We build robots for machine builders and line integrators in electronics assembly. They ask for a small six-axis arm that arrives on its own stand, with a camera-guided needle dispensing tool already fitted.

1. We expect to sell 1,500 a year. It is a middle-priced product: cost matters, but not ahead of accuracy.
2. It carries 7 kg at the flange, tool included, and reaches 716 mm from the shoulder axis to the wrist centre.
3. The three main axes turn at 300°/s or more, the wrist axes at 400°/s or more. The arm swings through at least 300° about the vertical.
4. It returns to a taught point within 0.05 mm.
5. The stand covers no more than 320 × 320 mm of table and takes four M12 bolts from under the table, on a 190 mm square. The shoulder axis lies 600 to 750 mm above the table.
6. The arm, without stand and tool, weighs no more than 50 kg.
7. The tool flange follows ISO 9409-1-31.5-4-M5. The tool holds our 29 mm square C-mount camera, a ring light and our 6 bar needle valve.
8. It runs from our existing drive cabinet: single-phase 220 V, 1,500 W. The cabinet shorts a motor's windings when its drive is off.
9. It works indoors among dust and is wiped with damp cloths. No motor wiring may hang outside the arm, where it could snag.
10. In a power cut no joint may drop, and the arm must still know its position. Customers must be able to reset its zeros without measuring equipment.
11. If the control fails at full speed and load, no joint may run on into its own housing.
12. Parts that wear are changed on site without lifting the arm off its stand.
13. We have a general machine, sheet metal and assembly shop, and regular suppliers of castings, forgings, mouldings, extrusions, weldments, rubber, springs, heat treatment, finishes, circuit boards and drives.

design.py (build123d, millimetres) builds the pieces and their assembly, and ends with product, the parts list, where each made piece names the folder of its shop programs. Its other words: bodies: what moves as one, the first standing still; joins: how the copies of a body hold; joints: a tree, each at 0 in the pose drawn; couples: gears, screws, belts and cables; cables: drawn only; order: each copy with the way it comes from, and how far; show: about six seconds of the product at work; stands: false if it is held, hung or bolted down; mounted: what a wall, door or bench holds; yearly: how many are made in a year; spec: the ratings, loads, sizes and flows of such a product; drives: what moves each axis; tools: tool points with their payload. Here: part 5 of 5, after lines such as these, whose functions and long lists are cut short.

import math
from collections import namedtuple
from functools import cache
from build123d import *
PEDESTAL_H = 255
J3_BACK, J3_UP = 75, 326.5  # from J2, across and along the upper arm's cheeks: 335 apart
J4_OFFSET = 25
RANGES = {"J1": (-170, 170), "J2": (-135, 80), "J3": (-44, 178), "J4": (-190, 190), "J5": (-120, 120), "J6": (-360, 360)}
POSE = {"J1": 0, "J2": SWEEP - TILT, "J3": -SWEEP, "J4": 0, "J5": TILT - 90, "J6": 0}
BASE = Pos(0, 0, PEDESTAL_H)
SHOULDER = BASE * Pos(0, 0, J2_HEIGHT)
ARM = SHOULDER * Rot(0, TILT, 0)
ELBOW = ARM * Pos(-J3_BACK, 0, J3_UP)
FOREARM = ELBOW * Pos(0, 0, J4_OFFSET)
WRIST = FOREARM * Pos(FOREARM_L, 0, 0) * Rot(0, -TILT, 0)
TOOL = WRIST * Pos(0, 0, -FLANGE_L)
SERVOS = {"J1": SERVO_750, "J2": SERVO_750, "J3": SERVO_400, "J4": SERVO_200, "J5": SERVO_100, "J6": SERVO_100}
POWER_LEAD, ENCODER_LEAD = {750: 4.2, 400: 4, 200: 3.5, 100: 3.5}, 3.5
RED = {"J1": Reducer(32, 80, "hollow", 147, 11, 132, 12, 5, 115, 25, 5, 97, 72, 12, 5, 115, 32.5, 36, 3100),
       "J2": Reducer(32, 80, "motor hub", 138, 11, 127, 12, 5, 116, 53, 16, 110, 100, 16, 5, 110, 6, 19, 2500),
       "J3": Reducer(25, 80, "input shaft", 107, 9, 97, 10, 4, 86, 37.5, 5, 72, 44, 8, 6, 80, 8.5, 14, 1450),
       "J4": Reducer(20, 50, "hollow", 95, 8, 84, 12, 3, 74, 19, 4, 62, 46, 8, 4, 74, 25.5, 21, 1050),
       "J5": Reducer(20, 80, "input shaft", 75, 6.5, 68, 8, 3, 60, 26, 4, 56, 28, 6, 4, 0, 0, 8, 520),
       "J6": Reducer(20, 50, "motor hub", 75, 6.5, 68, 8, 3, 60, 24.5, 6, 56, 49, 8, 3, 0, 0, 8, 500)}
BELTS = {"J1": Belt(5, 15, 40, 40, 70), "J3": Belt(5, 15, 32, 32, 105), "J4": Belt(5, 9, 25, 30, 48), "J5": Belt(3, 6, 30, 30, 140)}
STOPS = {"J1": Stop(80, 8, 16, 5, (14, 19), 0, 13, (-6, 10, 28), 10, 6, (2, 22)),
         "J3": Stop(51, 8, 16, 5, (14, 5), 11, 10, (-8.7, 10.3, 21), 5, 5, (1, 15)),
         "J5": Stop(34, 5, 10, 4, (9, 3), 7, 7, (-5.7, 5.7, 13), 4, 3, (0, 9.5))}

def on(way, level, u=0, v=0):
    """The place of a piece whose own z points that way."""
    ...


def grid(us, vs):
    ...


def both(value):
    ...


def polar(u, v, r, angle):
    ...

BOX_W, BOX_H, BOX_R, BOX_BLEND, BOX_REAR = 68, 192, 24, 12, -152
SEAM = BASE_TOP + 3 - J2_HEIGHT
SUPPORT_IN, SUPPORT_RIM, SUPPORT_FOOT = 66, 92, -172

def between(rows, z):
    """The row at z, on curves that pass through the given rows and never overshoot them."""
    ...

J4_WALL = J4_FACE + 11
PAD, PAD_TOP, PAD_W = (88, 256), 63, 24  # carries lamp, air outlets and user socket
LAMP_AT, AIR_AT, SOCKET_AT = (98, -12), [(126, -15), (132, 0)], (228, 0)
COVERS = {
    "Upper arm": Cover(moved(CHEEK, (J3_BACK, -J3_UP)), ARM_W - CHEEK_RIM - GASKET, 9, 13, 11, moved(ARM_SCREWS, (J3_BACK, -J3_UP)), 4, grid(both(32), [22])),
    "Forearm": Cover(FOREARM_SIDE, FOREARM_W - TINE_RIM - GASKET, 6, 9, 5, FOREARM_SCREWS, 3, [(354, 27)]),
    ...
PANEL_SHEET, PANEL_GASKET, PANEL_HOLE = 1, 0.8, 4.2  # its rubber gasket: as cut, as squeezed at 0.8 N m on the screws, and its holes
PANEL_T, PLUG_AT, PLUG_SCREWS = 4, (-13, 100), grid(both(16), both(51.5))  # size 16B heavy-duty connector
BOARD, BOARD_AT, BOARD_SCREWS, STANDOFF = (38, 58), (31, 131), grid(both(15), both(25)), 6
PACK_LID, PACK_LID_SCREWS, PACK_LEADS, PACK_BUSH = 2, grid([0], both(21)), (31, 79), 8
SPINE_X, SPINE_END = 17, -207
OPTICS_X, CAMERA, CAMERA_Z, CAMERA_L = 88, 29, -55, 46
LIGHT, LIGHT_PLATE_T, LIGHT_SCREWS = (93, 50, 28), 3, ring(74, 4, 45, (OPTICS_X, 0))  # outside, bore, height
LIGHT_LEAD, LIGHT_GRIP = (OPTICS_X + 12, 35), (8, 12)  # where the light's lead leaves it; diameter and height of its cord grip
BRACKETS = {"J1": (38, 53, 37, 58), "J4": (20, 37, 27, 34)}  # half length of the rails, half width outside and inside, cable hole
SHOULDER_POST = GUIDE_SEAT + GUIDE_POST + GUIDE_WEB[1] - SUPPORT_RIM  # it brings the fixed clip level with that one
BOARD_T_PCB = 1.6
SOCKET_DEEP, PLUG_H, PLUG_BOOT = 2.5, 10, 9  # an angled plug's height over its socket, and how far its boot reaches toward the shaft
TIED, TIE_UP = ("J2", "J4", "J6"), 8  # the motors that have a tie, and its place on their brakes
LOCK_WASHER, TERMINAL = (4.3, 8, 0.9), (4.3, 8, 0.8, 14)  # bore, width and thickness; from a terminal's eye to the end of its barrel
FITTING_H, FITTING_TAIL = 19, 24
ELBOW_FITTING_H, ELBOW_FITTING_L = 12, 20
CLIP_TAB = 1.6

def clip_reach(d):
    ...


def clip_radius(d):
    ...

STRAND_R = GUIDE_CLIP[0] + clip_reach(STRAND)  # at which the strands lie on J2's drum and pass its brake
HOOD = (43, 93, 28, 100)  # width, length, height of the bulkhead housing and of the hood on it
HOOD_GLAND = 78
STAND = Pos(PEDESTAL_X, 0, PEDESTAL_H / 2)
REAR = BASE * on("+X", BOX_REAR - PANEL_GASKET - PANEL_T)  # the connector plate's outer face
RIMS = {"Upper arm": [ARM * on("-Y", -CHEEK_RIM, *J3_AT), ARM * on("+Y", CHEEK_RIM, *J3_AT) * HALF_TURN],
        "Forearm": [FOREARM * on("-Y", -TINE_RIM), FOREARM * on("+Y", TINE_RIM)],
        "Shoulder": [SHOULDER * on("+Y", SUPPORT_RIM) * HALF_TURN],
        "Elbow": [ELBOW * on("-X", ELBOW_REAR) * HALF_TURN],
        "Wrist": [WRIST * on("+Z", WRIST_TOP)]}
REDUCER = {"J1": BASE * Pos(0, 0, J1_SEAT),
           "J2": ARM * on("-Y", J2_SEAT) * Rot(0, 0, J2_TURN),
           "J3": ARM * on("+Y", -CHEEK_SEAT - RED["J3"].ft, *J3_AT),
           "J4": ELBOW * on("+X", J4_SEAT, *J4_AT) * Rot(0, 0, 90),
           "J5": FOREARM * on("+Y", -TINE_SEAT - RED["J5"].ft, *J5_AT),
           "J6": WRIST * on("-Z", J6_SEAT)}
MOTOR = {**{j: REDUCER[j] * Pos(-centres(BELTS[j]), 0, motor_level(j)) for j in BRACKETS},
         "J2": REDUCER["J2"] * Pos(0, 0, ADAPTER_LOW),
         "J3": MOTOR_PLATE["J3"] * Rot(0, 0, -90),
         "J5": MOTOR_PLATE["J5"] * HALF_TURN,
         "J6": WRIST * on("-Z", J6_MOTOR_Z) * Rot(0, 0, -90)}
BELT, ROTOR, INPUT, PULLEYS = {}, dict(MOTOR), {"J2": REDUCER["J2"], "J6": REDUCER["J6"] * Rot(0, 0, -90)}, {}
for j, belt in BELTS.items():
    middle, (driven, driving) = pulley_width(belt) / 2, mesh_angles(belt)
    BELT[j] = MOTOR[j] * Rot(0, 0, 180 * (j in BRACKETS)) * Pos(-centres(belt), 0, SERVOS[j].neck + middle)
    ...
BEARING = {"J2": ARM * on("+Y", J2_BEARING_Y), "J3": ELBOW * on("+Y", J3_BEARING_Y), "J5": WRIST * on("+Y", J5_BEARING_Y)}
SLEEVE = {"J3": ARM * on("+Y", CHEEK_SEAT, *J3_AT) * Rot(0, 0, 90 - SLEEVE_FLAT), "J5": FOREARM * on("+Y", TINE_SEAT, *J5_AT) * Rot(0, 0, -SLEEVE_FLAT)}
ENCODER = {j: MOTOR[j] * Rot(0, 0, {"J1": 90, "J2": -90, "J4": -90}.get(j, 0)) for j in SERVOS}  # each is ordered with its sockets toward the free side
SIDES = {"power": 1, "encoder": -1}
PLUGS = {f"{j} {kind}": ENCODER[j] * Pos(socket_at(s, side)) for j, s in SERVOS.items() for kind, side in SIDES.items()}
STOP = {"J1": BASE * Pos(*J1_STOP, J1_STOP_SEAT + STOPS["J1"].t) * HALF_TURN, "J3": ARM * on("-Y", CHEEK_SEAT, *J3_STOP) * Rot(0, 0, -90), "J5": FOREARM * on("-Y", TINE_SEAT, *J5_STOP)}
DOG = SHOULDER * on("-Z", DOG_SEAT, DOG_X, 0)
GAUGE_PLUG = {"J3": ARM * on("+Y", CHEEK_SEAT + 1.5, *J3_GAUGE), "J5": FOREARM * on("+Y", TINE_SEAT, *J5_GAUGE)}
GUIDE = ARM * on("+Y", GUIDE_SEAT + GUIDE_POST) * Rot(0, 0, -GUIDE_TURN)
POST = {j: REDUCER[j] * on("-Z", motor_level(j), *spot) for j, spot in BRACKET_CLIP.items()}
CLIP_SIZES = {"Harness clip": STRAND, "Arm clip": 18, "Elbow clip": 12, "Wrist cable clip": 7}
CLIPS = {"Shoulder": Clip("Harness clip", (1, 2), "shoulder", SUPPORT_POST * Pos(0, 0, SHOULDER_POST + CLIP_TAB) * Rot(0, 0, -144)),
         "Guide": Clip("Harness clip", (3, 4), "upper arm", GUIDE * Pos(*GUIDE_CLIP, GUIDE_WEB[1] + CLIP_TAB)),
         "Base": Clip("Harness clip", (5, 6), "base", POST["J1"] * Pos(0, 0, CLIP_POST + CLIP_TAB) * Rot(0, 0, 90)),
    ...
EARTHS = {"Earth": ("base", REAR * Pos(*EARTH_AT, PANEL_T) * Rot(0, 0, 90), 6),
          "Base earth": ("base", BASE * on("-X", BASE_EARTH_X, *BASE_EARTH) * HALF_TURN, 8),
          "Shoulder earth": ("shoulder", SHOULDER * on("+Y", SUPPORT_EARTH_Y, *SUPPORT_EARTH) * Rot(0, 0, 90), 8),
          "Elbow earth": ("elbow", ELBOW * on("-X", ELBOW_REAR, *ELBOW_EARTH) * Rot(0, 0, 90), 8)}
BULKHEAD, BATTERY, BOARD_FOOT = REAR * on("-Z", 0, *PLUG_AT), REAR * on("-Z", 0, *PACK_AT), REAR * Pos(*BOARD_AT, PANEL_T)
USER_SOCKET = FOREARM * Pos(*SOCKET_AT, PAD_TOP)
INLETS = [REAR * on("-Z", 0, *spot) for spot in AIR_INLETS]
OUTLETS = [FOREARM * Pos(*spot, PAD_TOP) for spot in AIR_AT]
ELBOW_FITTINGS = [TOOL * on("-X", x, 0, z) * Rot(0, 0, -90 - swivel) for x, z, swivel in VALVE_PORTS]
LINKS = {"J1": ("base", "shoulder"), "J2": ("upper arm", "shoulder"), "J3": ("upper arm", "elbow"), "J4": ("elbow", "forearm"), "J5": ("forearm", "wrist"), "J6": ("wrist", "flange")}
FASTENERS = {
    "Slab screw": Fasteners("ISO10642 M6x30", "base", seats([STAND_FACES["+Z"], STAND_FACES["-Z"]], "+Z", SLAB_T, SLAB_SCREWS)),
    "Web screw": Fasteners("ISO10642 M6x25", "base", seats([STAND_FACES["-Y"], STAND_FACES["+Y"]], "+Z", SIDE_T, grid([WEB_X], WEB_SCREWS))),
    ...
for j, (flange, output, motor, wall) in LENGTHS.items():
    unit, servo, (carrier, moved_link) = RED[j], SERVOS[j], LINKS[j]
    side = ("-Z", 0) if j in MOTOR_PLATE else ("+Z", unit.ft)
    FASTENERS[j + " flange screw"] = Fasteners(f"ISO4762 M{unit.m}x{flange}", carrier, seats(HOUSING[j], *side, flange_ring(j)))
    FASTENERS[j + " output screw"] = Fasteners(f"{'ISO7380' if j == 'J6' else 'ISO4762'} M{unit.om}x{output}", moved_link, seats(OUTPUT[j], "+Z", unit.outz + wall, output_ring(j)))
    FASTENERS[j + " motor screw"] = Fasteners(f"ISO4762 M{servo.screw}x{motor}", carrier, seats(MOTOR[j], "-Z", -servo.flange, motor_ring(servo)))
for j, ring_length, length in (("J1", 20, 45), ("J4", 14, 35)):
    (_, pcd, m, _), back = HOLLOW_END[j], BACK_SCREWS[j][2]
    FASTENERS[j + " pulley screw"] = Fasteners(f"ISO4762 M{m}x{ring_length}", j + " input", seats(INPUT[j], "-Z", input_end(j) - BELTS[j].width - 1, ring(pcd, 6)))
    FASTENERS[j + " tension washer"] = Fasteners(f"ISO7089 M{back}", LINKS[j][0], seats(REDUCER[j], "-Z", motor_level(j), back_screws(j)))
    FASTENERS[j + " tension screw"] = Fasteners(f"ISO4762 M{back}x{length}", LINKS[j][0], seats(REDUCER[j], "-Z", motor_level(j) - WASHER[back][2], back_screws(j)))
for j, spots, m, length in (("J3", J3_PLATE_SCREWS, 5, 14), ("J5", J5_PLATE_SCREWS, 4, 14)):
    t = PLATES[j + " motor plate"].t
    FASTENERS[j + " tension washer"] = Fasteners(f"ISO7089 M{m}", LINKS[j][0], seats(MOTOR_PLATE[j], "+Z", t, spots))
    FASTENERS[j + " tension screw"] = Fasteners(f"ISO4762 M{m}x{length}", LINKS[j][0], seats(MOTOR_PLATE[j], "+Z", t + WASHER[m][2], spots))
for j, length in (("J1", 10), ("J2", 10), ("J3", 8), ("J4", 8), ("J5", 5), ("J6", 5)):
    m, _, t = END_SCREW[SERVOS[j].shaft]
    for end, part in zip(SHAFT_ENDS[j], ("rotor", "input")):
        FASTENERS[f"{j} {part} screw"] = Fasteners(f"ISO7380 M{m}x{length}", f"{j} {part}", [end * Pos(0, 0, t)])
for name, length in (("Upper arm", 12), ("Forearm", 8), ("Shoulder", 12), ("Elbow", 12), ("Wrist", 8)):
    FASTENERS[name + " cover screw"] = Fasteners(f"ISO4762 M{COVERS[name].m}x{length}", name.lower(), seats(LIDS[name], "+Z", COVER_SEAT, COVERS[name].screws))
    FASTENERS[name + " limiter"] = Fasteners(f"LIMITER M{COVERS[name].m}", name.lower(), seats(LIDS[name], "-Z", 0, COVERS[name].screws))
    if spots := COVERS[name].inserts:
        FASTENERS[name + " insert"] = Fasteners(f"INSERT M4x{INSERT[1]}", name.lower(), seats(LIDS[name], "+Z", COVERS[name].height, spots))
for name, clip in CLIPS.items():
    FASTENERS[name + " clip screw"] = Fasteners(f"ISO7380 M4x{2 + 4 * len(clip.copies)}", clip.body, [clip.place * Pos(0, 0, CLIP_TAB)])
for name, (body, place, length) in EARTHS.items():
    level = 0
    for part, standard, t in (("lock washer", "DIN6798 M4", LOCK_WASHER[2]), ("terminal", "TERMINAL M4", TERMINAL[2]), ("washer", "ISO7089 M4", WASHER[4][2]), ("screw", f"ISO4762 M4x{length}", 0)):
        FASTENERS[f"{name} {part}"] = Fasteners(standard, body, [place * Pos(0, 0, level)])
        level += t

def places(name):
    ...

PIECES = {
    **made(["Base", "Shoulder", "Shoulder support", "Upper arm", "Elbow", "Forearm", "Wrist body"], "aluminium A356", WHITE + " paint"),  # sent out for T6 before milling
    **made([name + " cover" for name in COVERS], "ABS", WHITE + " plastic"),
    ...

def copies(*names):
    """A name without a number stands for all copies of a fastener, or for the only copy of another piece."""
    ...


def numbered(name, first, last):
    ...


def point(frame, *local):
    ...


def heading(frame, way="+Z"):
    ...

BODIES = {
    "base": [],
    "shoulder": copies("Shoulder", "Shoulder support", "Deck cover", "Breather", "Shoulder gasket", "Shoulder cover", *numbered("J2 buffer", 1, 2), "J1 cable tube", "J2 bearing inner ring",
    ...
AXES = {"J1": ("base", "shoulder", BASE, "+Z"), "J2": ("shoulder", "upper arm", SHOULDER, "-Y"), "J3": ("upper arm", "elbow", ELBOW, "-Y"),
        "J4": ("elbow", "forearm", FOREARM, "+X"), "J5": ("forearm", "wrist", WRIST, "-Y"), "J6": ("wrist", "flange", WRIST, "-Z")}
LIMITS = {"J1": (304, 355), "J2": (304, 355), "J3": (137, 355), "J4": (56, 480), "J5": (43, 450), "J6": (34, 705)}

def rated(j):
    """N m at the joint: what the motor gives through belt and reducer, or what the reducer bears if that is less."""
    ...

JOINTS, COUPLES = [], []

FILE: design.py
for j, (parent, child, frame, way) in AXES.items():
    carrier, moved_link = LINKS[j]
    BODIES[carrier] += copies(f"{j} stator", f"{j} brake", f"{j} encoder", f"{j} power plug", f"{j} encoder plug", f"{j} circular spline")
    BODIES[moved_link] += copies(f"{j} flexspline")
    JOINTS.append({"name": j, "type": "hinge", "on": parent, "moves": child, "at": point(frame), "axis": heading(frame, way), "range": [end - POSE[j] for end in RANGES[j]]})
    if j in BELTS:
        driven = copies(f"{j} ring pulley") if j in BRACKETS else [f"{j} pulley-2", f"{j} end washer-2"]
        BODIES[carrier] += copies(f"{j} belt")
        BODIES[f"{j} rotor"], BODIES[f"{j} input"] = copies(f"{j} rotor", f"{j} pulley", f"{j} end washer"), copies(f"{j} wave generator") + driven
        spindles = {f"{j} input": REDUCER[j], f"{j} rotor": MOTOR[j]}
    else:
        BODIES[f"{j} rotor"] = copies(f"{j} rotor", f"{j} wave generator", f"{j} end washer")
        spindles = {f"{j} rotor": MOTOR[j]}
    JOINTS += [{"name": name, "type": "hinge", "on": carrier, "moves": name, "at": point(place), "axis": heading(frame, way)} for name, place in spindles.items()]
    COUPLES.append({"follows": next(iter(spindles)), "drive": j, "ratio": RED[j].ratio * (-1 if carrier == parent else 1), "between": copies(f"{j} wave generator", f"{j} flexspline"), "unit": True})
    if j in BELTS:
        COUPLES.append({"follows": f"{j} rotor", "drive": f"{j} input", "between": [f"{j} pulley-1", driven[0]], "belt": f"{j} belt-1"})
for name, kit in FASTENERS.items():
    BODIES[kit.body] += copies(name)
for clip in CLIPS.values():
    BODIES[clip.body] += [f"{clip.piece}-{k}" for k in clip.copies]


def inset(name, k, hosts):
    """The copies of a limiter or insert that sit in the kth of so many pieces."""
    each = len(places(name)) // hosts if name in FASTENERS else 0
    return numbered(name, (k - 1) * each + 1, k * each)


JOINS = [*([dowel, plate, "press"] for name, plate in (("Foot dowel", "Pedestal top-1"), ("Tool dowel", "Tool plate-1")) for dowel in copies(name)),
         *([f"{j} bearing outer ring-1", seat, "press"] for j, seat in (("J2", "Upper arm-1"), ("J3", "Elbow-1"), ("J5", "Wrist body-1"))),
         *([copy, f"{name} cover-{k + 1}", "press"] for name, rims in RIMS.items() for k in range(len(rims)) for part in ("limiter", "insert") for copy in inset(f"{name} {part}", k + 1, len(rims))),
         *([copy, f"J2 buffer-{k}", "press"] for k in (1, 2) for copy in inset("Buffer limiter", k, 2)),
         *([f"{j} stop sleeve-1", f"{j} stop-1", "press"] for j in STOPS),
         *([f"{name} plug-1", name[:2] + " encoder-1", "snap"] for name in PLUGS),
         *([f"{j} lead tie-1", f"{j} brake-1", "tie"] for j in TIED),
         ["J3 gauge plug-1", "Upper arm-1", "press"], ["J5 gauge plug-1", "Forearm-1", "press"],
         ["Shaft seal-1", "Wrist nose-1", "press"], ["Blanking plug-1", "Forearm-1", "press"], ["Valve needle-1", "Valve nozzle-1", "press"]]


# ---------------------------------------------------------------- order of assembly
def put(names, frame=None, way="+Z", travel=40):
    names = [names] if isinstance(names, str) else names
    step = {"put": [copy for name in names for copy in ([name] if name[0] == "@" else copies(name))]}
    return [{**step, "from": heading(frame, way), "travel": travel} if frame else step]


def thread_in(copy_names, frame, moves):
    """For what goes in round a corner; the moves count outward from its place, in that frame."""
    return [{"put": copy_names, "path": [[round(c, 2) for c in (frame * Pos(*move)).position - frame.position] for move in moves]}]


def drive_in(*names):
    """One step for each direction from which a set of fasteners goes in."""
    steps = []
    for name in names:
        length, ways = int(FASTENERS[name].standard.partition("x")[2] or 2), {}
        for copy, place in zip(copies(name), places(name)):
            ways.setdefault(tuple(heading(place)), []).append(copy)
        steps += [{"put": group, "from": list(way), "travel": length + 2} for way, group in ways.items()]
    return steps


def group(name, steps, frame, way, travel):
    return [{"group": name, "steps": steps}, *put("@" + name, frame, way, travel)]


def servo(j):
    return [f"{j} {part}" for part in ("stator", "rotor", "brake", "encoder")]


def reducer(j):
    return [f"{j} {part}" for part in ("circular spline", "flexspline", "wave generator")]


def bearing(j):
    return put([f"{j} bearing outer ring", f"{j} bearing inner ring"], BEARING[j], "+Z", 16)


def pulley(j, k=1):
    place = PULLEYS[j][k - 1]
    return put(f"{j} pulley-{k}", place, "+Z", 25) + put(f"{j} end washer-{k}", place, "+Z", 10) + drive_in(f"{j} {('rotor', 'input')[k - 1]} screw")


def cam(j):
    """The wave generator goes onto the motor's shaft before it slides into the reducer."""
    return put(f"{j} wave generator", MOTOR[j], "+Z", 20) + put(f"{j} end washer", MOTOR[j], "+Z", 10) + drive_in(f"{j} rotor screw")


def belt_on(j):
    """An endless belt: it is slipped over the pulleys as the last of them goes on, then the motor is drawn back"""
    return [{"put": [f"{j} belt-1"], "in_place": "wound"}]


def plugs(j, frame=None, *moves):
    names = [f"{j} {kind} plug-1" for kind in SIDES]
    steps = thread_in(names, frame, moves) if moves else put(names, ENCODER[j], "+X", 15)
    return steps + [{"put": [f"{j} lead tie-1"], "in_place": "tied"}] * (f"{j} lead tie" in PIECES)


def clip_on(name, frame=None, *moves):
    clip = CLIPS[name]
    steps = [thread_in([copy], frame, moves) if moves else put(copy, clip.place, "+Z", 30) for copy in (f"{clip.piece}-{k}" for k in clip.copies)]
    return sum(steps, []) + drive_in(name + " clip screw")


def earth(name):
    return drive_in(*(f"{name} {part}" for part in ("lock washer", "terminal", "washer", "screw")))


def stop_on(j, way, travel):
    return [*group(j + " stop", put(j + " stop") + put(j + " stop sleeve", STOP[j], "+Z", 12), STOP[j], way, travel), *drive_in(j + " stop screw")]


def hollow_drive(j, travel, more=()):
    """Reducer with its ring pulley from the front; motor, bracket and pulley from behind."""
    frame = REDUCER[j]
    return [*group(j + " reducer", put(reducer(j)) + put(f"{j} ring pulley", frame, "-Z", 10) + drive_in(j + " pulley screw"), frame, "+Z", 90), *drive_in(j + " flange screw"),
            *group(j + " motor", put(servo(j)) + put(f"{j} motor bracket", frame, "+Z", 35) + drive_in(j + " motor screw") + pulley(j) + plugs(j)
                   + put(f"Clip post-{list(POST).index(j) + 1}", POST[j], "+Z", 10) + list(more), frame, "-Z", travel),
            *belt_on(j), *drive_in(j + " tension washer", j + " tension screw"), *put(f"{j} cable tube", frame, "+Z", 100)]


def fork_drive(j, link, frame, way):
    """The link drops into the fork; the reducer comes through the near cheek, its output screws and the sleeve through the far one."""
    return [*group(link, put(link) + bearing(j), frame, way, 150), *put(reducer(j), REDUCER[j], "-Z", 60), *drive_in(j + " flange screw", j + " output screw"),
            *put(f"{j} sleeve", SLEEVE[j], "+Z", 50), *drive_in(j + " sleeve screw"), *stop_on(j, "-Z", 45),
            *group(j + " motor", put(servo(j)) + put(f"{j} motor plate", MOTOR[j], "+Z", 35) + drive_in(j + " motor screw") + pulley(j), MOTOR[j], "+Z", 150),
            *pulley(j, 2), *belt_on(j), *drive_in(j + " tension washer", j + " tension screw")]


def close(name):
    steps = []
    for k, rim in enumerate(RIMS[name], 1):
        lid = put(f"{name} cover-{k}")
        for part, way in (("limiter", "-Z"), ("insert", "+Z")):
            if fitted := inset(f"{name} {part}", k, len(RIMS[name])):
                lid += put(fitted, rim, way, 8)
        steps += put(f"{name} gasket-{k}", rim, "+Z", 45) + group(f"{name} lid {k}", lid, rim, "+Z", 45)
    return steps + drive_in(name + " cover screw")


PANEL_STEPS = [*put("Connector plate"), *put(numbered("Air fitting", 1, 3), REAR, "-Z", FITTING_TAIL + 3), *put(["Connector housing", "Connector hood"], REAR, "-Z", 15), *drive_in("Connector screw"),
               *put(numbered("Standoff", 1, 4), REAR, "+Z", 6), *put("Battery board", REAR, "+Z", 10), *put("Battery pack", REAR, "-Z", 10), *put("Battery lid", REAR, "-Z", 10),
               *drive_in("Board screw", "Battery screw", "Battery lid screw"), *earth("Earth"), *put("Panel gasket", REAR, "+Z", 25)]
TOOL_STEPS = [*put("Tool spine"), *put("Tool gusset-1", TOOL, "-Y", 10), *put("Tool gusset-2", TOOL, "+Y", 10), *drive_in("Spine screw"),
              *group("valve", put("Valve body") + put("Valve head", TOOL, "+Z", 10) + put("Valve nozzle", TOOL, "-Z", 10), TOOL, "-X", 60), *drive_in("Valve screw"),
              *put("Valve needle", TOOL, "-Z", 10),
              *group("camera", put("Camera block") + put(["Camera", "Camera mount", "Camera plug"], TOOL, "+X", 10) + drive_in("Camera screw", "Tie screw") + put("Lens", TOOL, "-Z", 10), TOOL, "+X", 20),
              *drive_in("Block screw"), *put(numbered("Air elbow", 1, 3), TOOL, "-X", 8),
              *group("light", put("Light plate") + put("Ring light", TOOL, "-Z", 10) + drive_in("Light screw"), TOOL, "-Z", 20), *drive_in("Light plate screw")]
# The harness is fed through each joint as it goes on, and laid into each clip before its screw is driven; it has no step of its own
ORDER = [
    *group("pedestal", [*put("Pedestal web"), *put("Pedestal side-1", STAND, "-Y"), *put("Pedestal side-2", STAND, "+Y"), *drive_in("Web screw"),
                        *put("Pedestal foot", STAND, "-Z"), *put("Pedestal top", STAND, "+Z"), *drive_in("Slab screw"),
                        *put("Pedestal end-1", STAND, "-X"), *put("Pedestal end-2", STAND, "+X"), *drive_in("End screw", "Foot dowel")], None, "+Z", 0),
    *group("base", [*put("Base"), *hollow_drive("J1", 180), *clip_on("Base", BASE, (0, 0, -30), (0, 25, 0), (0, 0, -80)), *stop_on("J1", "+Z", 20), *earth("Base earth"),
                    *group("panel", PANEL_STEPS, REAR, "-Z", 30), *drive_in("Panel screw"),
                    *put("Bottom cover", BASE, "-Z", 10), *drive_in("Bottom screw")], BASE, "+Z", 20),
    *drive_in("Foot washer", "Foot bolt"),
    *group("shoulder", put("Shoulder") + put("J1 dog", DOG, "+Z", 25) + drive_in("Dog screw"), BASE, "+Z", 20), *drive_in("J1 output screw"),
    *put("Deck cover", BASE, "+Z", 10), *drive_in("Deck screw", "Jacking plug", "Bleed plug"), *put("Breather", BASE, "+X", 12),
    *(step for k in (1, 2) for step in group(f"buffer {k}", put(f"J2 buffer-{k}") + put(inset("Buffer limiter", k, 2), BASE, "+Z", 25), BASE, "+Z", 30)), *drive_in("Buffer screw"),
    *group("upper arm", [*put("Upper arm"),
                         *group("J2 drive", [*put(servo("J2")), *put("J2 motor adapter", MOTOR["J2"], "+Z", 30), *drive_in("J2 motor screw"), *put("O-ring", MOTOR["J2"], "+Z", 30),
                                             *cam("J2"), *put(reducer("J2")[:2], MOTOR["J2"], "+Z", 30), *drive_in("J2 adapter screw")], ARM, "-Y", 160),
                         *drive_in("J2 flange screw"), *bearing("J2"), *put(numbered("Guide post", 1, 3), GUIDE, "+Z", 25)], ARM, "+Y", 190),
    *drive_in("J2 output screw"), *put("Shoulder support", SHOULDER, "+Y", 50), *drive_in("Support screw"), *earth("Shoulder earth"),
    *put("Shoulder post", SHOULDER, "+Y", 10), *plugs("J2", ENCODER["J2"], (4, 0, 0), (0, 0, -60)), *put("J2 cable guide", GUIDE, "+Z", 20), *drive_in("Guide screw"),
    *fork_drive("J3", "Elbow", ARM, "+Z"), *plugs("J3", ARM, (0, 0, -4), (0, 30, 0), (0, 0, 25), (0, 70, 0)), *hollow_drive("J4", 110, clip_on("Elbow")), *earth("Elbow earth"),
    *put("Forearm", FOREARM, "+X", 15), *drive_in("J4 output screw"), *put("Blanking plug", FOREARM, "+X", 15),
    *fork_drive("J5", "Wrist body", FOREARM, "+X"), *plugs("J5", FOREARM, (-60, 0, 0), (0, 60, 0)),
    *group("J6 drive", put(servo("J6")) + put("Wrist nose", WRIST, "-Z", 20) + drive_in("J6 motor screw", "Nose plug") + cam("J6") + put(reducer("J6")[:2], WRIST, "-Z", 35) + plugs("J6"), WRIST, "-Z", 95),
    *drive_in("J6 flange screw"), *put("Tool flange", WRIST, "-Z", 15), *drive_in("J6 output screw"), *put("Shaft seal", WRIST, "-Z", 12),
    *put(["Power lamp", "User socket", *numbered("Air fitting", 4, 5)], FOREARM, "+Z", FITTING_TAIL + 3), *drive_in("Socket screw"),
    *clip_on("Forearm", FOREARM, (0, -110, 0)), *(step for name in ("Shoulder", "Guide", "Upper arm", "Tray") for step in clip_on(name)),

    *(step for j, place in GAUGE_PLUG.items() for step in put(j + " gauge plug", place, "+Z", 30)), *(step for name in COVERS for step in close(name)), *clip_on("Outer"),
    *group("tool plate", put("Tool plate") + drive_in("Tool dowel"), TOOL, "-Z", 10), *drive_in("Tool screw"),
    *group("tool", TOOL_STEPS, TOOL, "-Z", 20), *drive_in("Gusset screw"),
]

# ---------------------------------------------------------------- cables inside the links
FRAMES = {"base": BASE, "shoulder": SHOULDER, "upper arm": ARM, "elbow": ELBOW, "forearm": FOREARM, "wrist": WRIST, "flange": TOOL}


def corners(body, *points, frame=None):
    return [(body, ((frame or FRAMES[body]) * Pos(*p)).position) for p in points]


def bends(path, radius):
    """For each corner the marks (body, point, way) of its bend, which is as wide as its neighbours allow."""
    runs = [b[1] - a[1] for a, b in zip(path, path[1:])]
    ways = [run.normalized() for run in runs]
    halves = [0, *(math.tan(math.radians(a.get_angle(b)) / 2) for a, b in zip(ways, ways[1:])), 0]
    found = [[(*path[0], ways[0])]]
    for k, (body, p) in enumerate(path[1:-1], 1):
        if halves[k] < 0.01:
            found.append([(body, p, ways[k])])
            continue
        r = min(radius, runs[k - 1].length / (halves[k - 1] + halves[k]), runs[k].length / (halves[k] + halves[k + 1]))
        crown = p + (ways[k] - ways[k - 1]).normalized() * r * (math.hypot(1, halves[k]) - 1)
        found.append([(body, p - ways[k - 1] * r * halves[k], ways[k - 1]), (body, crown, (ways[k - 1] + ways[k]).normalized()), (body, p + ways[k] * r * halves[k], ways[k])])
    return found + [[(*path[-1], ways[-1])]]


def route(path, radius=30):
    return [mark for bend in bends(path, radius) for mark in bend]


def cable(d, finish, marks):
    kept = [mark for mark, following in zip(marks, marks[1:]) if (mark[1] - following[1]).length > 2] + marks[-1:]
    return {"d": d, "finish": finish, "through": [[body, [round(c, 2) for c in p], [round(c, 4) for c in way]] for body, p, way in kept]}


def in_clip(name, along, across=0):
    clip = CLIPS[name]
    d = CLIP_SIZES[clip.piece]
    return corners(clip.body, (clip_reach(d) + across, along, clip_radius(d) if len(clip.copies) == 1 else 0), frame=clip.place)[0]


# The harness is gripped only by its clips and by the ties on the brakes, and lies loose between them. J1 twists 620 mm of it, J3 525 and J4 540, none by more than 360 degrees a metre each way.
# At J2 it is a spiral of 580 mm between the shoulder's cover and the drum. Its slack hangs in a bight that rolls up and down, bent one way only and never under a radius of 32.
# A loop in the base lets the connector plate come out. The cores' fan into the connector is left out
INSERT_X = BOX_REAR - PANEL_GASKET - PANEL_T + 12
SPIRAL_Y, SPIRAL_R, BIGHT = SUPPORT_RIM + SHOULDER_POST + CLIP_TAB, 54.5, -70
TIE_Z = TIE_UP - SERVOS["J2"].stator - SERVOS["J2"].brake
TRUNK = dict([
    *zip(("plug", "low", "beside J1", "rise"), corners("base", (INSERT_X, -13, 98), (-118, -48, 30), (-50, -52, 28), (-36, -59.5, 83))),
    ("to base clip", in_clip("Base", 5)), ("base clip", in_clip("Base", -5)),
    *zip(("barrel", "loop", "loop's end", "under J1", "in J1"), corners("base", (78, -59.5, 83), (68, 70, 45), (0, 70, 36), (0, 0, 36), (0, 0, 130))),
    *zip(("through J1", "over J1", "window"), corners("shoulder", (0, 0, SEAM), (0, 0, -140), (2, SPIRAL_Y, -149))),
    ("under shoulder clip", in_clip("Shoulder", -10)), ("to shoulder clip", in_clip("Shoulder", -5)), ("shoulder clip", in_clip("Shoulder", 5)), ("spiral", in_clip("Shoulder", 21)),
    *zip(("front", "rear", "bight", "bight's end", "drum"),
         corners("shoulder", *((x, SPIRAL_Y, z) for x, z in ((SPIRAL_R, SPIRAL_R), (-SPIRAL_R - 3, SPIRAL_R), (-48, BIGHT), (STRAND_R, BIGHT), (STRAND_R, STRAND_R))))),
    ("over drum", in_clip("Guide", 24)), ("to guide clip", in_clip("Guide", 3)), ("guide clip", in_clip("Guide", -3)), ("off drum", in_clip("Guide", -18)),
    *zip(("throat", "tie", "brake"), corners("upper arm", *((0, -STRAND_R, TIE_Z + z) for z in (-30, -2, 6)), frame=ENCODER["J2"])),
    *zip(("stator", "behind J2", "waist", "far window"), corners("upper arm", (-53, 6, -26), (-64, 6, 16), (-62, 14, 70), (-J3_BACK, 94, 155))),
    ("to arm clip", in_clip("Upper arm", 4)), ("arm clip", in_clip("Upper arm", -4)),
    *zip(("tray", "over stop", "over J3"), corners("upper arm", (-J3_BACK, 94, 225), (-J3_BACK, 108, 270), (-J3_BACK, 108, J3_UP))),
    *zip(("in J3", "elbow"), corners("elbow", (0, 44, 0), (-48, 46, 24.5))),
    ("to elbow clip", in_clip("Elbow", -3)), ("elbow clip", in_clip("Elbow", 3)),
    *zip(("behind J4", "in J4"), corners("elbow", (-48, -34, 24.5), (2, 0, J4_OFFSET))),
    *zip(("through J4", "forearm", "under J5's motor", "hairpin", "hairpin's end"), corners("forearm", (J4_WALL, 0, 0), (112, 0, 0), (165, -30, -36), (268, -30, -36), (268, 38, 38))),
    ("over J5's motor", in_clip("Forearm", -36)), ("to forearm clip", in_clip("Forearm", -3)), ("end", in_clip("Forearm", 4)),
])
# Where the harness has each of its three sections: two strands, round in the upper arm, round in the forearm
SECTIONS = [("plug", 0), ("waist", 0), ("far window", 1), ("in J3", 1), ("to elbow clip", 2), ("end", 2)]
# Where clips, walls and the tie set the lie of the two strands, and on which side the power strand lies there
HELD = [("plug", BASE, "+Z"), *((station, BASE, "+Z") for station in ("low", "to base clip", "base clip")), ("window", SHOULDER * Rot(0, -20, 0), "-X"),
        ("to shoulder clip", SHOULDER, "+Y"), ("guide clip", ARM, "+Y"), ("tie", ENCODER["J2"], "+X")]
TRUNK_R = 55


def carried(wide, ways):
    """A direction across the first of the ways, carried round each bend without twist."""
    found = [wide]
    for a, b in zip(ways, ways[1:]):
        found.append(found[-1] - (a + b) * (found[-1].dot(b) / (1 + a.dot(b))))
    return found


MARKS, STATION, ALONG, TWISTS = [], {}, [0], []
for name, bend in zip(TRUNK, bends(list(TRUNK.values()), TRUNK_R)):
    STATION[name] = len(MARKS)
    MARKS += bend
for a, b in zip(MARKS, MARKS[1:]):
    ALONG.append(ALONG[-1] + (b[1] - a[1]).length)
WAYS = [way for *_, way in MARKS]
WIDE, twist = carried(WAYS[0].cross(Vector(1, 0, 0)).normalized(), WAYS), 0
for station, frame, way in HELD:
    k, wanted = STATION[station], Vector(heading(frame, way))
    twist += math.remainder(math.atan2(WAYS[k].cross(WIDE[k]).dot(wanted), WIDE[k].dot(wanted)) - twist, math.tau)
    TWISTS.append((ALONG[k], twist))

# Each lead's place in the sections that it reaches
LANES = {
    "Shoulder earth": [(7, 4.7)],
    "J2 power": [(8.7, -3.6)],
    "J2 encoder": [(-3.9, -2.1)],
    "J3 power": [(7.4, 0.5)],
    "J3 encoder": [(-10.2, -3.2)],
    "J4 power": [(4.5, 2.9), (4.7, 2.1)],
    "J4 encoder": [(-4, 2.3), (2.3, 4.8)],
    "Elbow earth": [(2.8, 0.2), (1.8, 0.7)],
    "J5 power": [(4.2, -2.6), (-2, -5), (-1.1, -4)],
    "J5 encoder": [(-11.3, 1.7), (-4.6, 2.7), (-2.7, 3.2)],
    "J6 power": [(10.2, 3.2), (4.8, -2.3), (4.1, 0.9)],
    "J6 encoder": [(-6.8, -4.1), (-4.7, -2.6), (-3.8, -1.7)],
    "User": [(-7.1, 0), (-1.5, 0.4), (-0.3, -0.1)],
    "Air 1": [(11.4, -0.5), (1.9, -4.7), (2.6, -3)],
    "Air 2": [(-8.2, 3.9), (-1.5, 4.9), (1.5, 3.7)],
    "Lamp 1": [(-12.4, -1.9), (-6.4, -0.7), (-5.2, 0.4)],
    "Lamp 2": [(-12.7, -0.4), (-6.3, 0.8), (-4.9, 1.9)],
}
# Where a lead leaves the harness, how far it goes straight on, its corners on that link, and how far its last corner lies from its end.
# J6's leads make one loose turn under the forearm's cover, so that J5 twists over 400 mm of them.
BRANCHES = {
    "Shoulder earth": ("window", 10, [(-14, 86, -126)], 3),
    "J2 power": ("brake", 8, [(-48, 8, -94)], 9),
    "J2 encoder": ("brake", 7, [(-48, 31, -46), (-12, 48, -39)], 6),
    "J3 power": ("behind J2", 3, [(-74, 3, 55)], 14),
    "J3 encoder": ("behind J2", 3, [(-72, 21, 44)], 17),
    "J4 power": ("in J3", 11, [], 20),
    "J4 encoder": ("in J3", 25, [(-17, 37, -14)], 15),
    "Elbow earth": ("in J3", 4, [(-10, 35, 0), (-50, 7, 18)], 3),
    "J5 power": ("end", 7, [(133, 19, -32)], 17),
    "J5 encoder": ("end", 11, [(156, 26, -19)], 47),
    "J6 power": ("end", 10, [(144, 55, -17), (154, 73, -7), (168, 55.5, -1.75), (188, 55.5, -1.75), (250, 55, -30), (327, 55, -32), (327, 56, 32), (260, 58, 32), (260, 63, -22), (350, 62, -20), (388, 68, -14)], 32),
    "J6 encoder": ("end", 22, [(100, 70, -21), (143, 62, 0), (168, 55.5, 1.75), (190, 55.5, 1.75), (252, 55, -26), (323, 55, -28), (323, 56, 28), (264, 58, 28), (264, 63, -17), (340, 62, -14), (374, 58, 0)], 28),
    "User": ("end", 17, [(165, 27, -21), (172, 23, -8)], 7),
    "Air 1": ("end", 15, [(120, 20, -21), (122, 12, 5)], 7),
    "Air 2": ("end", 17, [(191, 26, -24), (165, 10, -2)], 6),
    "Lamp 1": ("end", 11, [(128, 13, -5)], 3),
    "Lamp 2": ("end", 8, [(133, 11, -14)], 3),
}
# How far an air tube goes straight on from its inlet, its corners, and how far the last one lies from the harness
FEEDS = {
    "Air 1": (13, [(-106, -63, 22), (-55, -54, 105)], 5),
    "Air 2": (11, [(-93, -46, 42), (-31, -91, 52)], 20),
}
# J1's leads and the two short earth wires: where they leave the connector, how far they go straight on, and so on as above
SHORT_LEADS = {
    "J1 power": ((-2, 69), 18, [(-115, 50, 85), (-15, 63, 99), (-15, 60, 54)], 20),
    "J1 encoder": ((-1, 78), 16, [(-122, 52, 92), (-25, 46, 87), (-25, 44, 58)], 20),
    "Earth": ((-26, 116), 14, [(-147, -41, 78)], 3),
    "Base earth": ((-10, 61), 17, [(-111, 8, 80), (-116, 5, 25)], 13),
}
POLES = ((1, "red rubber"), (-1, "black rubber"))
Lead = namedtuple("Lead", "d finish body end")  # the end's z points along the lead
LEADS = {**{f"{j} {kind}": Lead(d, finish, LINKS[j][0], PLUGS[f"{j} {kind}"] * Pos(PLUG_H / 2, 0, PLUG_BOOT))
            for j, s in SERVOS.items() for kind, d, finish in (("power", POWER_LEAD[s.watts], "orange rubber"), ("encoder", ENCODER_LEAD, "green rubber"))},
         **{name: Lead(2.5, "#b5c22a rubber", body, place * on("+X", TERMINAL[3], 0, LOCK_WASHER[2] + 1.7)) for name, (body, place, _) in EARTHS.items()},
         **{f"Air {k}": Lead(4, "blue plastic", "forearm", outlet * on("-Z", -FITTING_TAIL)) for k, outlet in enumerate(OUTLETS, 1)},
         **{f"Lamp {k}": Lead(1.4, finish, "forearm", FOREARM * on("-Z", PAD_TOP - 20, LAMP_AT[0] + s, LAMP_AT[1])) for k, (s, finish) in enumerate(POLES, 1)},
         "User": Lead(4, "grey rubber", "forearm", USER_SOCKET * on("-Z", -14))}


def aside(k, along, u, v):
    """From the kth mark to a place in the section, which is twisted between the holds."""
    turn = between(TWISTS, min(along, TWISTS[-1][0]))[1]
    u, v = polar(0, 0, math.hypot(u, v), math.atan2(v, u) + turn)
    return WIDE[k] * u + WAYS[k].cross(WIDE[k]) * v


def lane(name, first, last):
    """A lead's marks within the harness."""
    spots = LANES[name]
    rows, found = [(ALONG[STATION[station]], *spots[min(k, len(spots) - 1)]) for station, k in SECTIONS], []
    for k in range(STATION[first], STATION[last] + 1):
        body, p, way = MARKS[k]
        here, ahead = (aside(k, *between(rows, ALONG[k] + step)) for step in (0, 0.1))
        found.append((body, p + here, (way + (ahead - here) * 10).normalized()))
    return found


def to_end(name, mark, ahead, points, reach):
    lead, (body, p, way) = LEADS[name], mark
    return route([(body, p), (body, p + way * ahead), *corners(body, *points), *corners(lead.body, (0, 0, reach), (0, 0, 0), frame=lead.end)], 8 * lead.d)


def lead_marks(name):
    if name in SHORT_LEADS:
        spot, *rest = SHORT_LEADS[name]
        return to_end(name, (*corners("base", (INSERT_X, *spot))[0], Vector(1, 0, 0)), *rest)
    last, *rest = BRANCHES[name]
    (body, p, way), *marks = lane(name, "to base clip" if name in FEEDS else "plug", last)
    if name in FEEDS:
        (ahead, points, reach), inlet = FEEDS[name], INLETS[list(FEEDS).index(name)]
        start = route([*corners(body, (0, 0, -FITTING_TAIL), (0, 0, -FITTING_TAIL - ahead), frame=inlet), *corners(body, *points), (body, p - way * reach), (body, p)], 20)
    else:
        start = [(body, p + way * ((INSERT_X - p.X) / way.X), way)]
    return start + marks + to_end(name, marks[-1], *rest)


def board_point(x, y, z):
    return corners("base", (x, y, STANDOFF + z), frame=BOARD_FOOT)


def to_valve(k):
    return corners("flange", (ELBOW_FITTING_L + 22, 0, ELBOW_FITTING_H), (ELBOW_FITTING_L - 8, 0, ELBOW_FITTING_H), frame=ELBOW_FITTINGS[k])


def from_floor(across):
    """The tool's two outer lines hang loose from the upper arm's clip, and leave it upward."""
    return [*corners("base", (-220 + across, 420 + across, 6 - PEDESTAL_H), (-40 + across, 185 + across, 6 - PEDESTAL_H), (45 + across, 160, 120)), in_clip("Outer", 60, across), in_clip("Outer", -7, across)]


ENCODER_HEADERS, BATTERY_HEADER = grid(both(8), (-6, 4, 14)), (0, -21)
ENCODER_PITCH, BATTERY_PITCH = 2, 2.5  # JST PH and JST XH: neither plug goes into the other's header
TUBE = "#e8e6dc plastic"
ARCHES = [[(126, -15, 128), (215, -45, 164), (333, -86, 122), (341, -86, -60)],
          [(132, 0, 133), (225, -35, 170), (340, -86, 122), (348, -86, -70)]]
FLUID_ARCH = [(50, 115, 85), (165, 48, 140), (290, 8, 178), (432, -50, 112), (449, -88, -15), (388, -78, -112), (359, -46, -158)]
CAMERA_SAG = [(10, 285, 50), (105, 300, -25), (270, 230, -80)]

# Rails, all but the camera's from the cabinet through the base's connector:
#   motors   three phases 220 V from one servo drive each; rated 4.8, 4.8, 2.8, 1.5, 1.3, 1.3 A for J1 to J6, which is 6.4 A/mm2 at most;
#            peak three times that at most (10.2 A for J1 and J2); the power lead of each joint
#   earth    wires of 1.5 mm2 from the connector's earth to studs on connector plate, base, shoulder and elbow; a core in each power lead earths its motor,
#            and through the bare machined seats of J3, J5 and J6 the upper arm, the forearm and the wrist
#   brakes   24 V, 0.4 A for J1 and J2, 0.3 A for J3 and J4, 0.25 A for J5 and J6, from the drives' brake outputs; one pair in the power lead
#   encoders 5 V, 0.15 A each, and an RS-485 pair to the joint's drive; the encoder lead of each joint
#   backup   3.6 V, 0.1 mA from the battery pack through the battery board to each encoder's pair at the connector; the cells are changed under their lid with the cabinet on
#   user     24 V, 1.5 A from the controller's I/O to the user socket: ring light 0.25 A; 24 V, 20 mA to the power lamp
#   camera   Gigabit Ethernet with power, 48 V 0.07 A, from the cabinet's vision port; video and trigger go through the sleeved lead outside the arm
#   stop     the cabinet's two-channel stop circuit takes the torque off all six drives and drops the brakes; a drive that is off shorts its motor's phases as a dynamic brake
#   air      two dry lines of 2.5 bore at 6 bar from the base to the forearm open and shut the valve; the third inlet purges the links at 0.1 bar
#   fluid    from a pressure pot through an outside hose of 4 bore, which is changed with the fluid; at 6 bar it passes 0.13 ml/s of 10 Pa s.
# The tool's tubes and leads hang outside the wrist; while it is on, the program keeps J4 and J6 within a quarter turn each way.
CABLES = [
    *(cable(lead.d, lead.finish, lead_marks(name)) for name, lead in LEADS.items()),
    *(cable(1.4, colour, route(corners("base", (PACK_LEADS[0] - s, PACK_LEADS[1], 0), (PACK_LEADS[0] - s, PACK_LEADS[1], PANEL_T + STANDOFF + 18), frame=REAR)
                               + [point for z in (18, BOARD_T_PCB) for point in board_point(-s * BATTERY_PITCH / 2, BATTERY_HEADER[1], z)])) for s, colour in POLES),
    *(cable(1.6, "red rubber", route(board_point(x, y, BOARD_T_PCB) + board_point(x, y, 16 + x / 4) + corners("base", (-130.8 + x / 4, -6 - x / 4, 126 + y), (INSERT_X, -6 - x / 4, 126 + y))))
      for x, y in ENCODER_HEADERS),
    *(cable(6, TUBE, route(corners("forearm", (0, 0, FITTING_H - 8), frame=outlet) + corners("forearm", *arch) + to_valve(k), 150)) for k, (outlet, arch) in enumerate(zip(OUTLETS, ARCHES))),
    cable(6, TUBE, route(from_floor(-6) + corners("upper arm", (-96, 136.5, J3_UP + 128)) + corners("forearm", *FLUID_ARCH) + to_valve(2), 150)),
    cable(12, "black rubber", route(from_floor(3) + corners("upper arm", (-86, 136.5, J3_UP + 120)) + corners("forearm", *CAMERA_SAG)
                                    + corners("flange", (50, 92, CAMERA_Z + 66), (OPTICS_X + 2, 0, CAMERA_Z + 75), (OPTICS_X + 2, 0, CAMERA_Z + 32)), 120)),
    cable(4.5, "black rubber", route(corners("flange", (*LIGHT_LEAD, SPINE_END - LIGHT_PLATE_T + LIGHT_GRIP[1]), (*LIGHT_LEAD, -180), (122, 32, -120), (112, 30, -45), (92, 32, -2), (70, 60, -16), (20, 112, -16))
                                     + corners("forearm", (300, 89, 10), (SOCKET_AT[0], 70, 75), (SOCKET_AT[0], 12, 75)), 60)),
    cable(18, "black rubber", route(corners("base", (0, HOOD[1] / 2 + 14, HOOD_GLAND), frame=BULKHEAD) + corners("base", (-236, -13, -60), (-215, 30, 9 - PEDESTAL_H), (-280, 420, 9 - PEDESTAL_H)), 80)),
    *(cable(6, "#ddd8b8 plastic", route(corners("base", (0, 0, FITTING_H - 8), (0, 0, 95 - 7 * k), frame=inlet)
                                        + corners("base", (-247 + 7 * k, -45, 0), (-226 + 7 * k, -45, -90), (-196 + 7 * k, -15, 3 - PEDESTAL_H), (-260 + 7 * k, 420, 3 - PEDESTAL_H)), 55))
      for k, inlet in enumerate(INLETS)),
]

product = {
    "name": "Six-axis industrial arm, 7 kg, with camera-guided needle tool",
    "yearly": 1500,
    "pieces": PIECES,
    "bodies": BODIES,
    "joins": JOINS,
    "joints": JOINTS,
    "couples": COUPLES,
    "drives": [{"joint": j, "by": copies(f"{j} stator", f"{j} rotor"), "rated": rated(j), "peak": peak, "speed": speed, "brake": True} for j, (peak, speed) in LIMITS.items()],
    "tools": [{"on": "Tool flange-1", "at": point(TOOL), "payload_kg": 7}],
    "cables": CABLES,
    "order": ORDER,
    "show": [{"move": {"J1": -85, "J2": -32, "J3": 10, "J5": 22}, "seconds": 1.2},
             {"move": {"J2": -42, "J3": 8, "J5": 34, "J6": 45}, "seconds": 0.7},
             {"move": {"J2": -15, "J3": 15, "J5": 0}, "seconds": 0.6},
             {"move": {"J1": 90, "J2": -30, "J3": 20, "J4": 50, "J5": 40, "J6": -60}, "seconds": 1.8},
             {"move": {"J2": -40, "J3": 12, "J4": 0, "J5": 28}, "seconds": 0.7},
             {"move": dict.fromkeys(AXES, 0), "seconds": 1.3}],
    "stands": False,
    "mounted": ["Pedestal foot-1"],
    "spec": {"grams": 38000 + 16500 + 1500, "volts": 220, "watts": 1500},  # the grams of arm, pedestal and tool, all three estimates
}
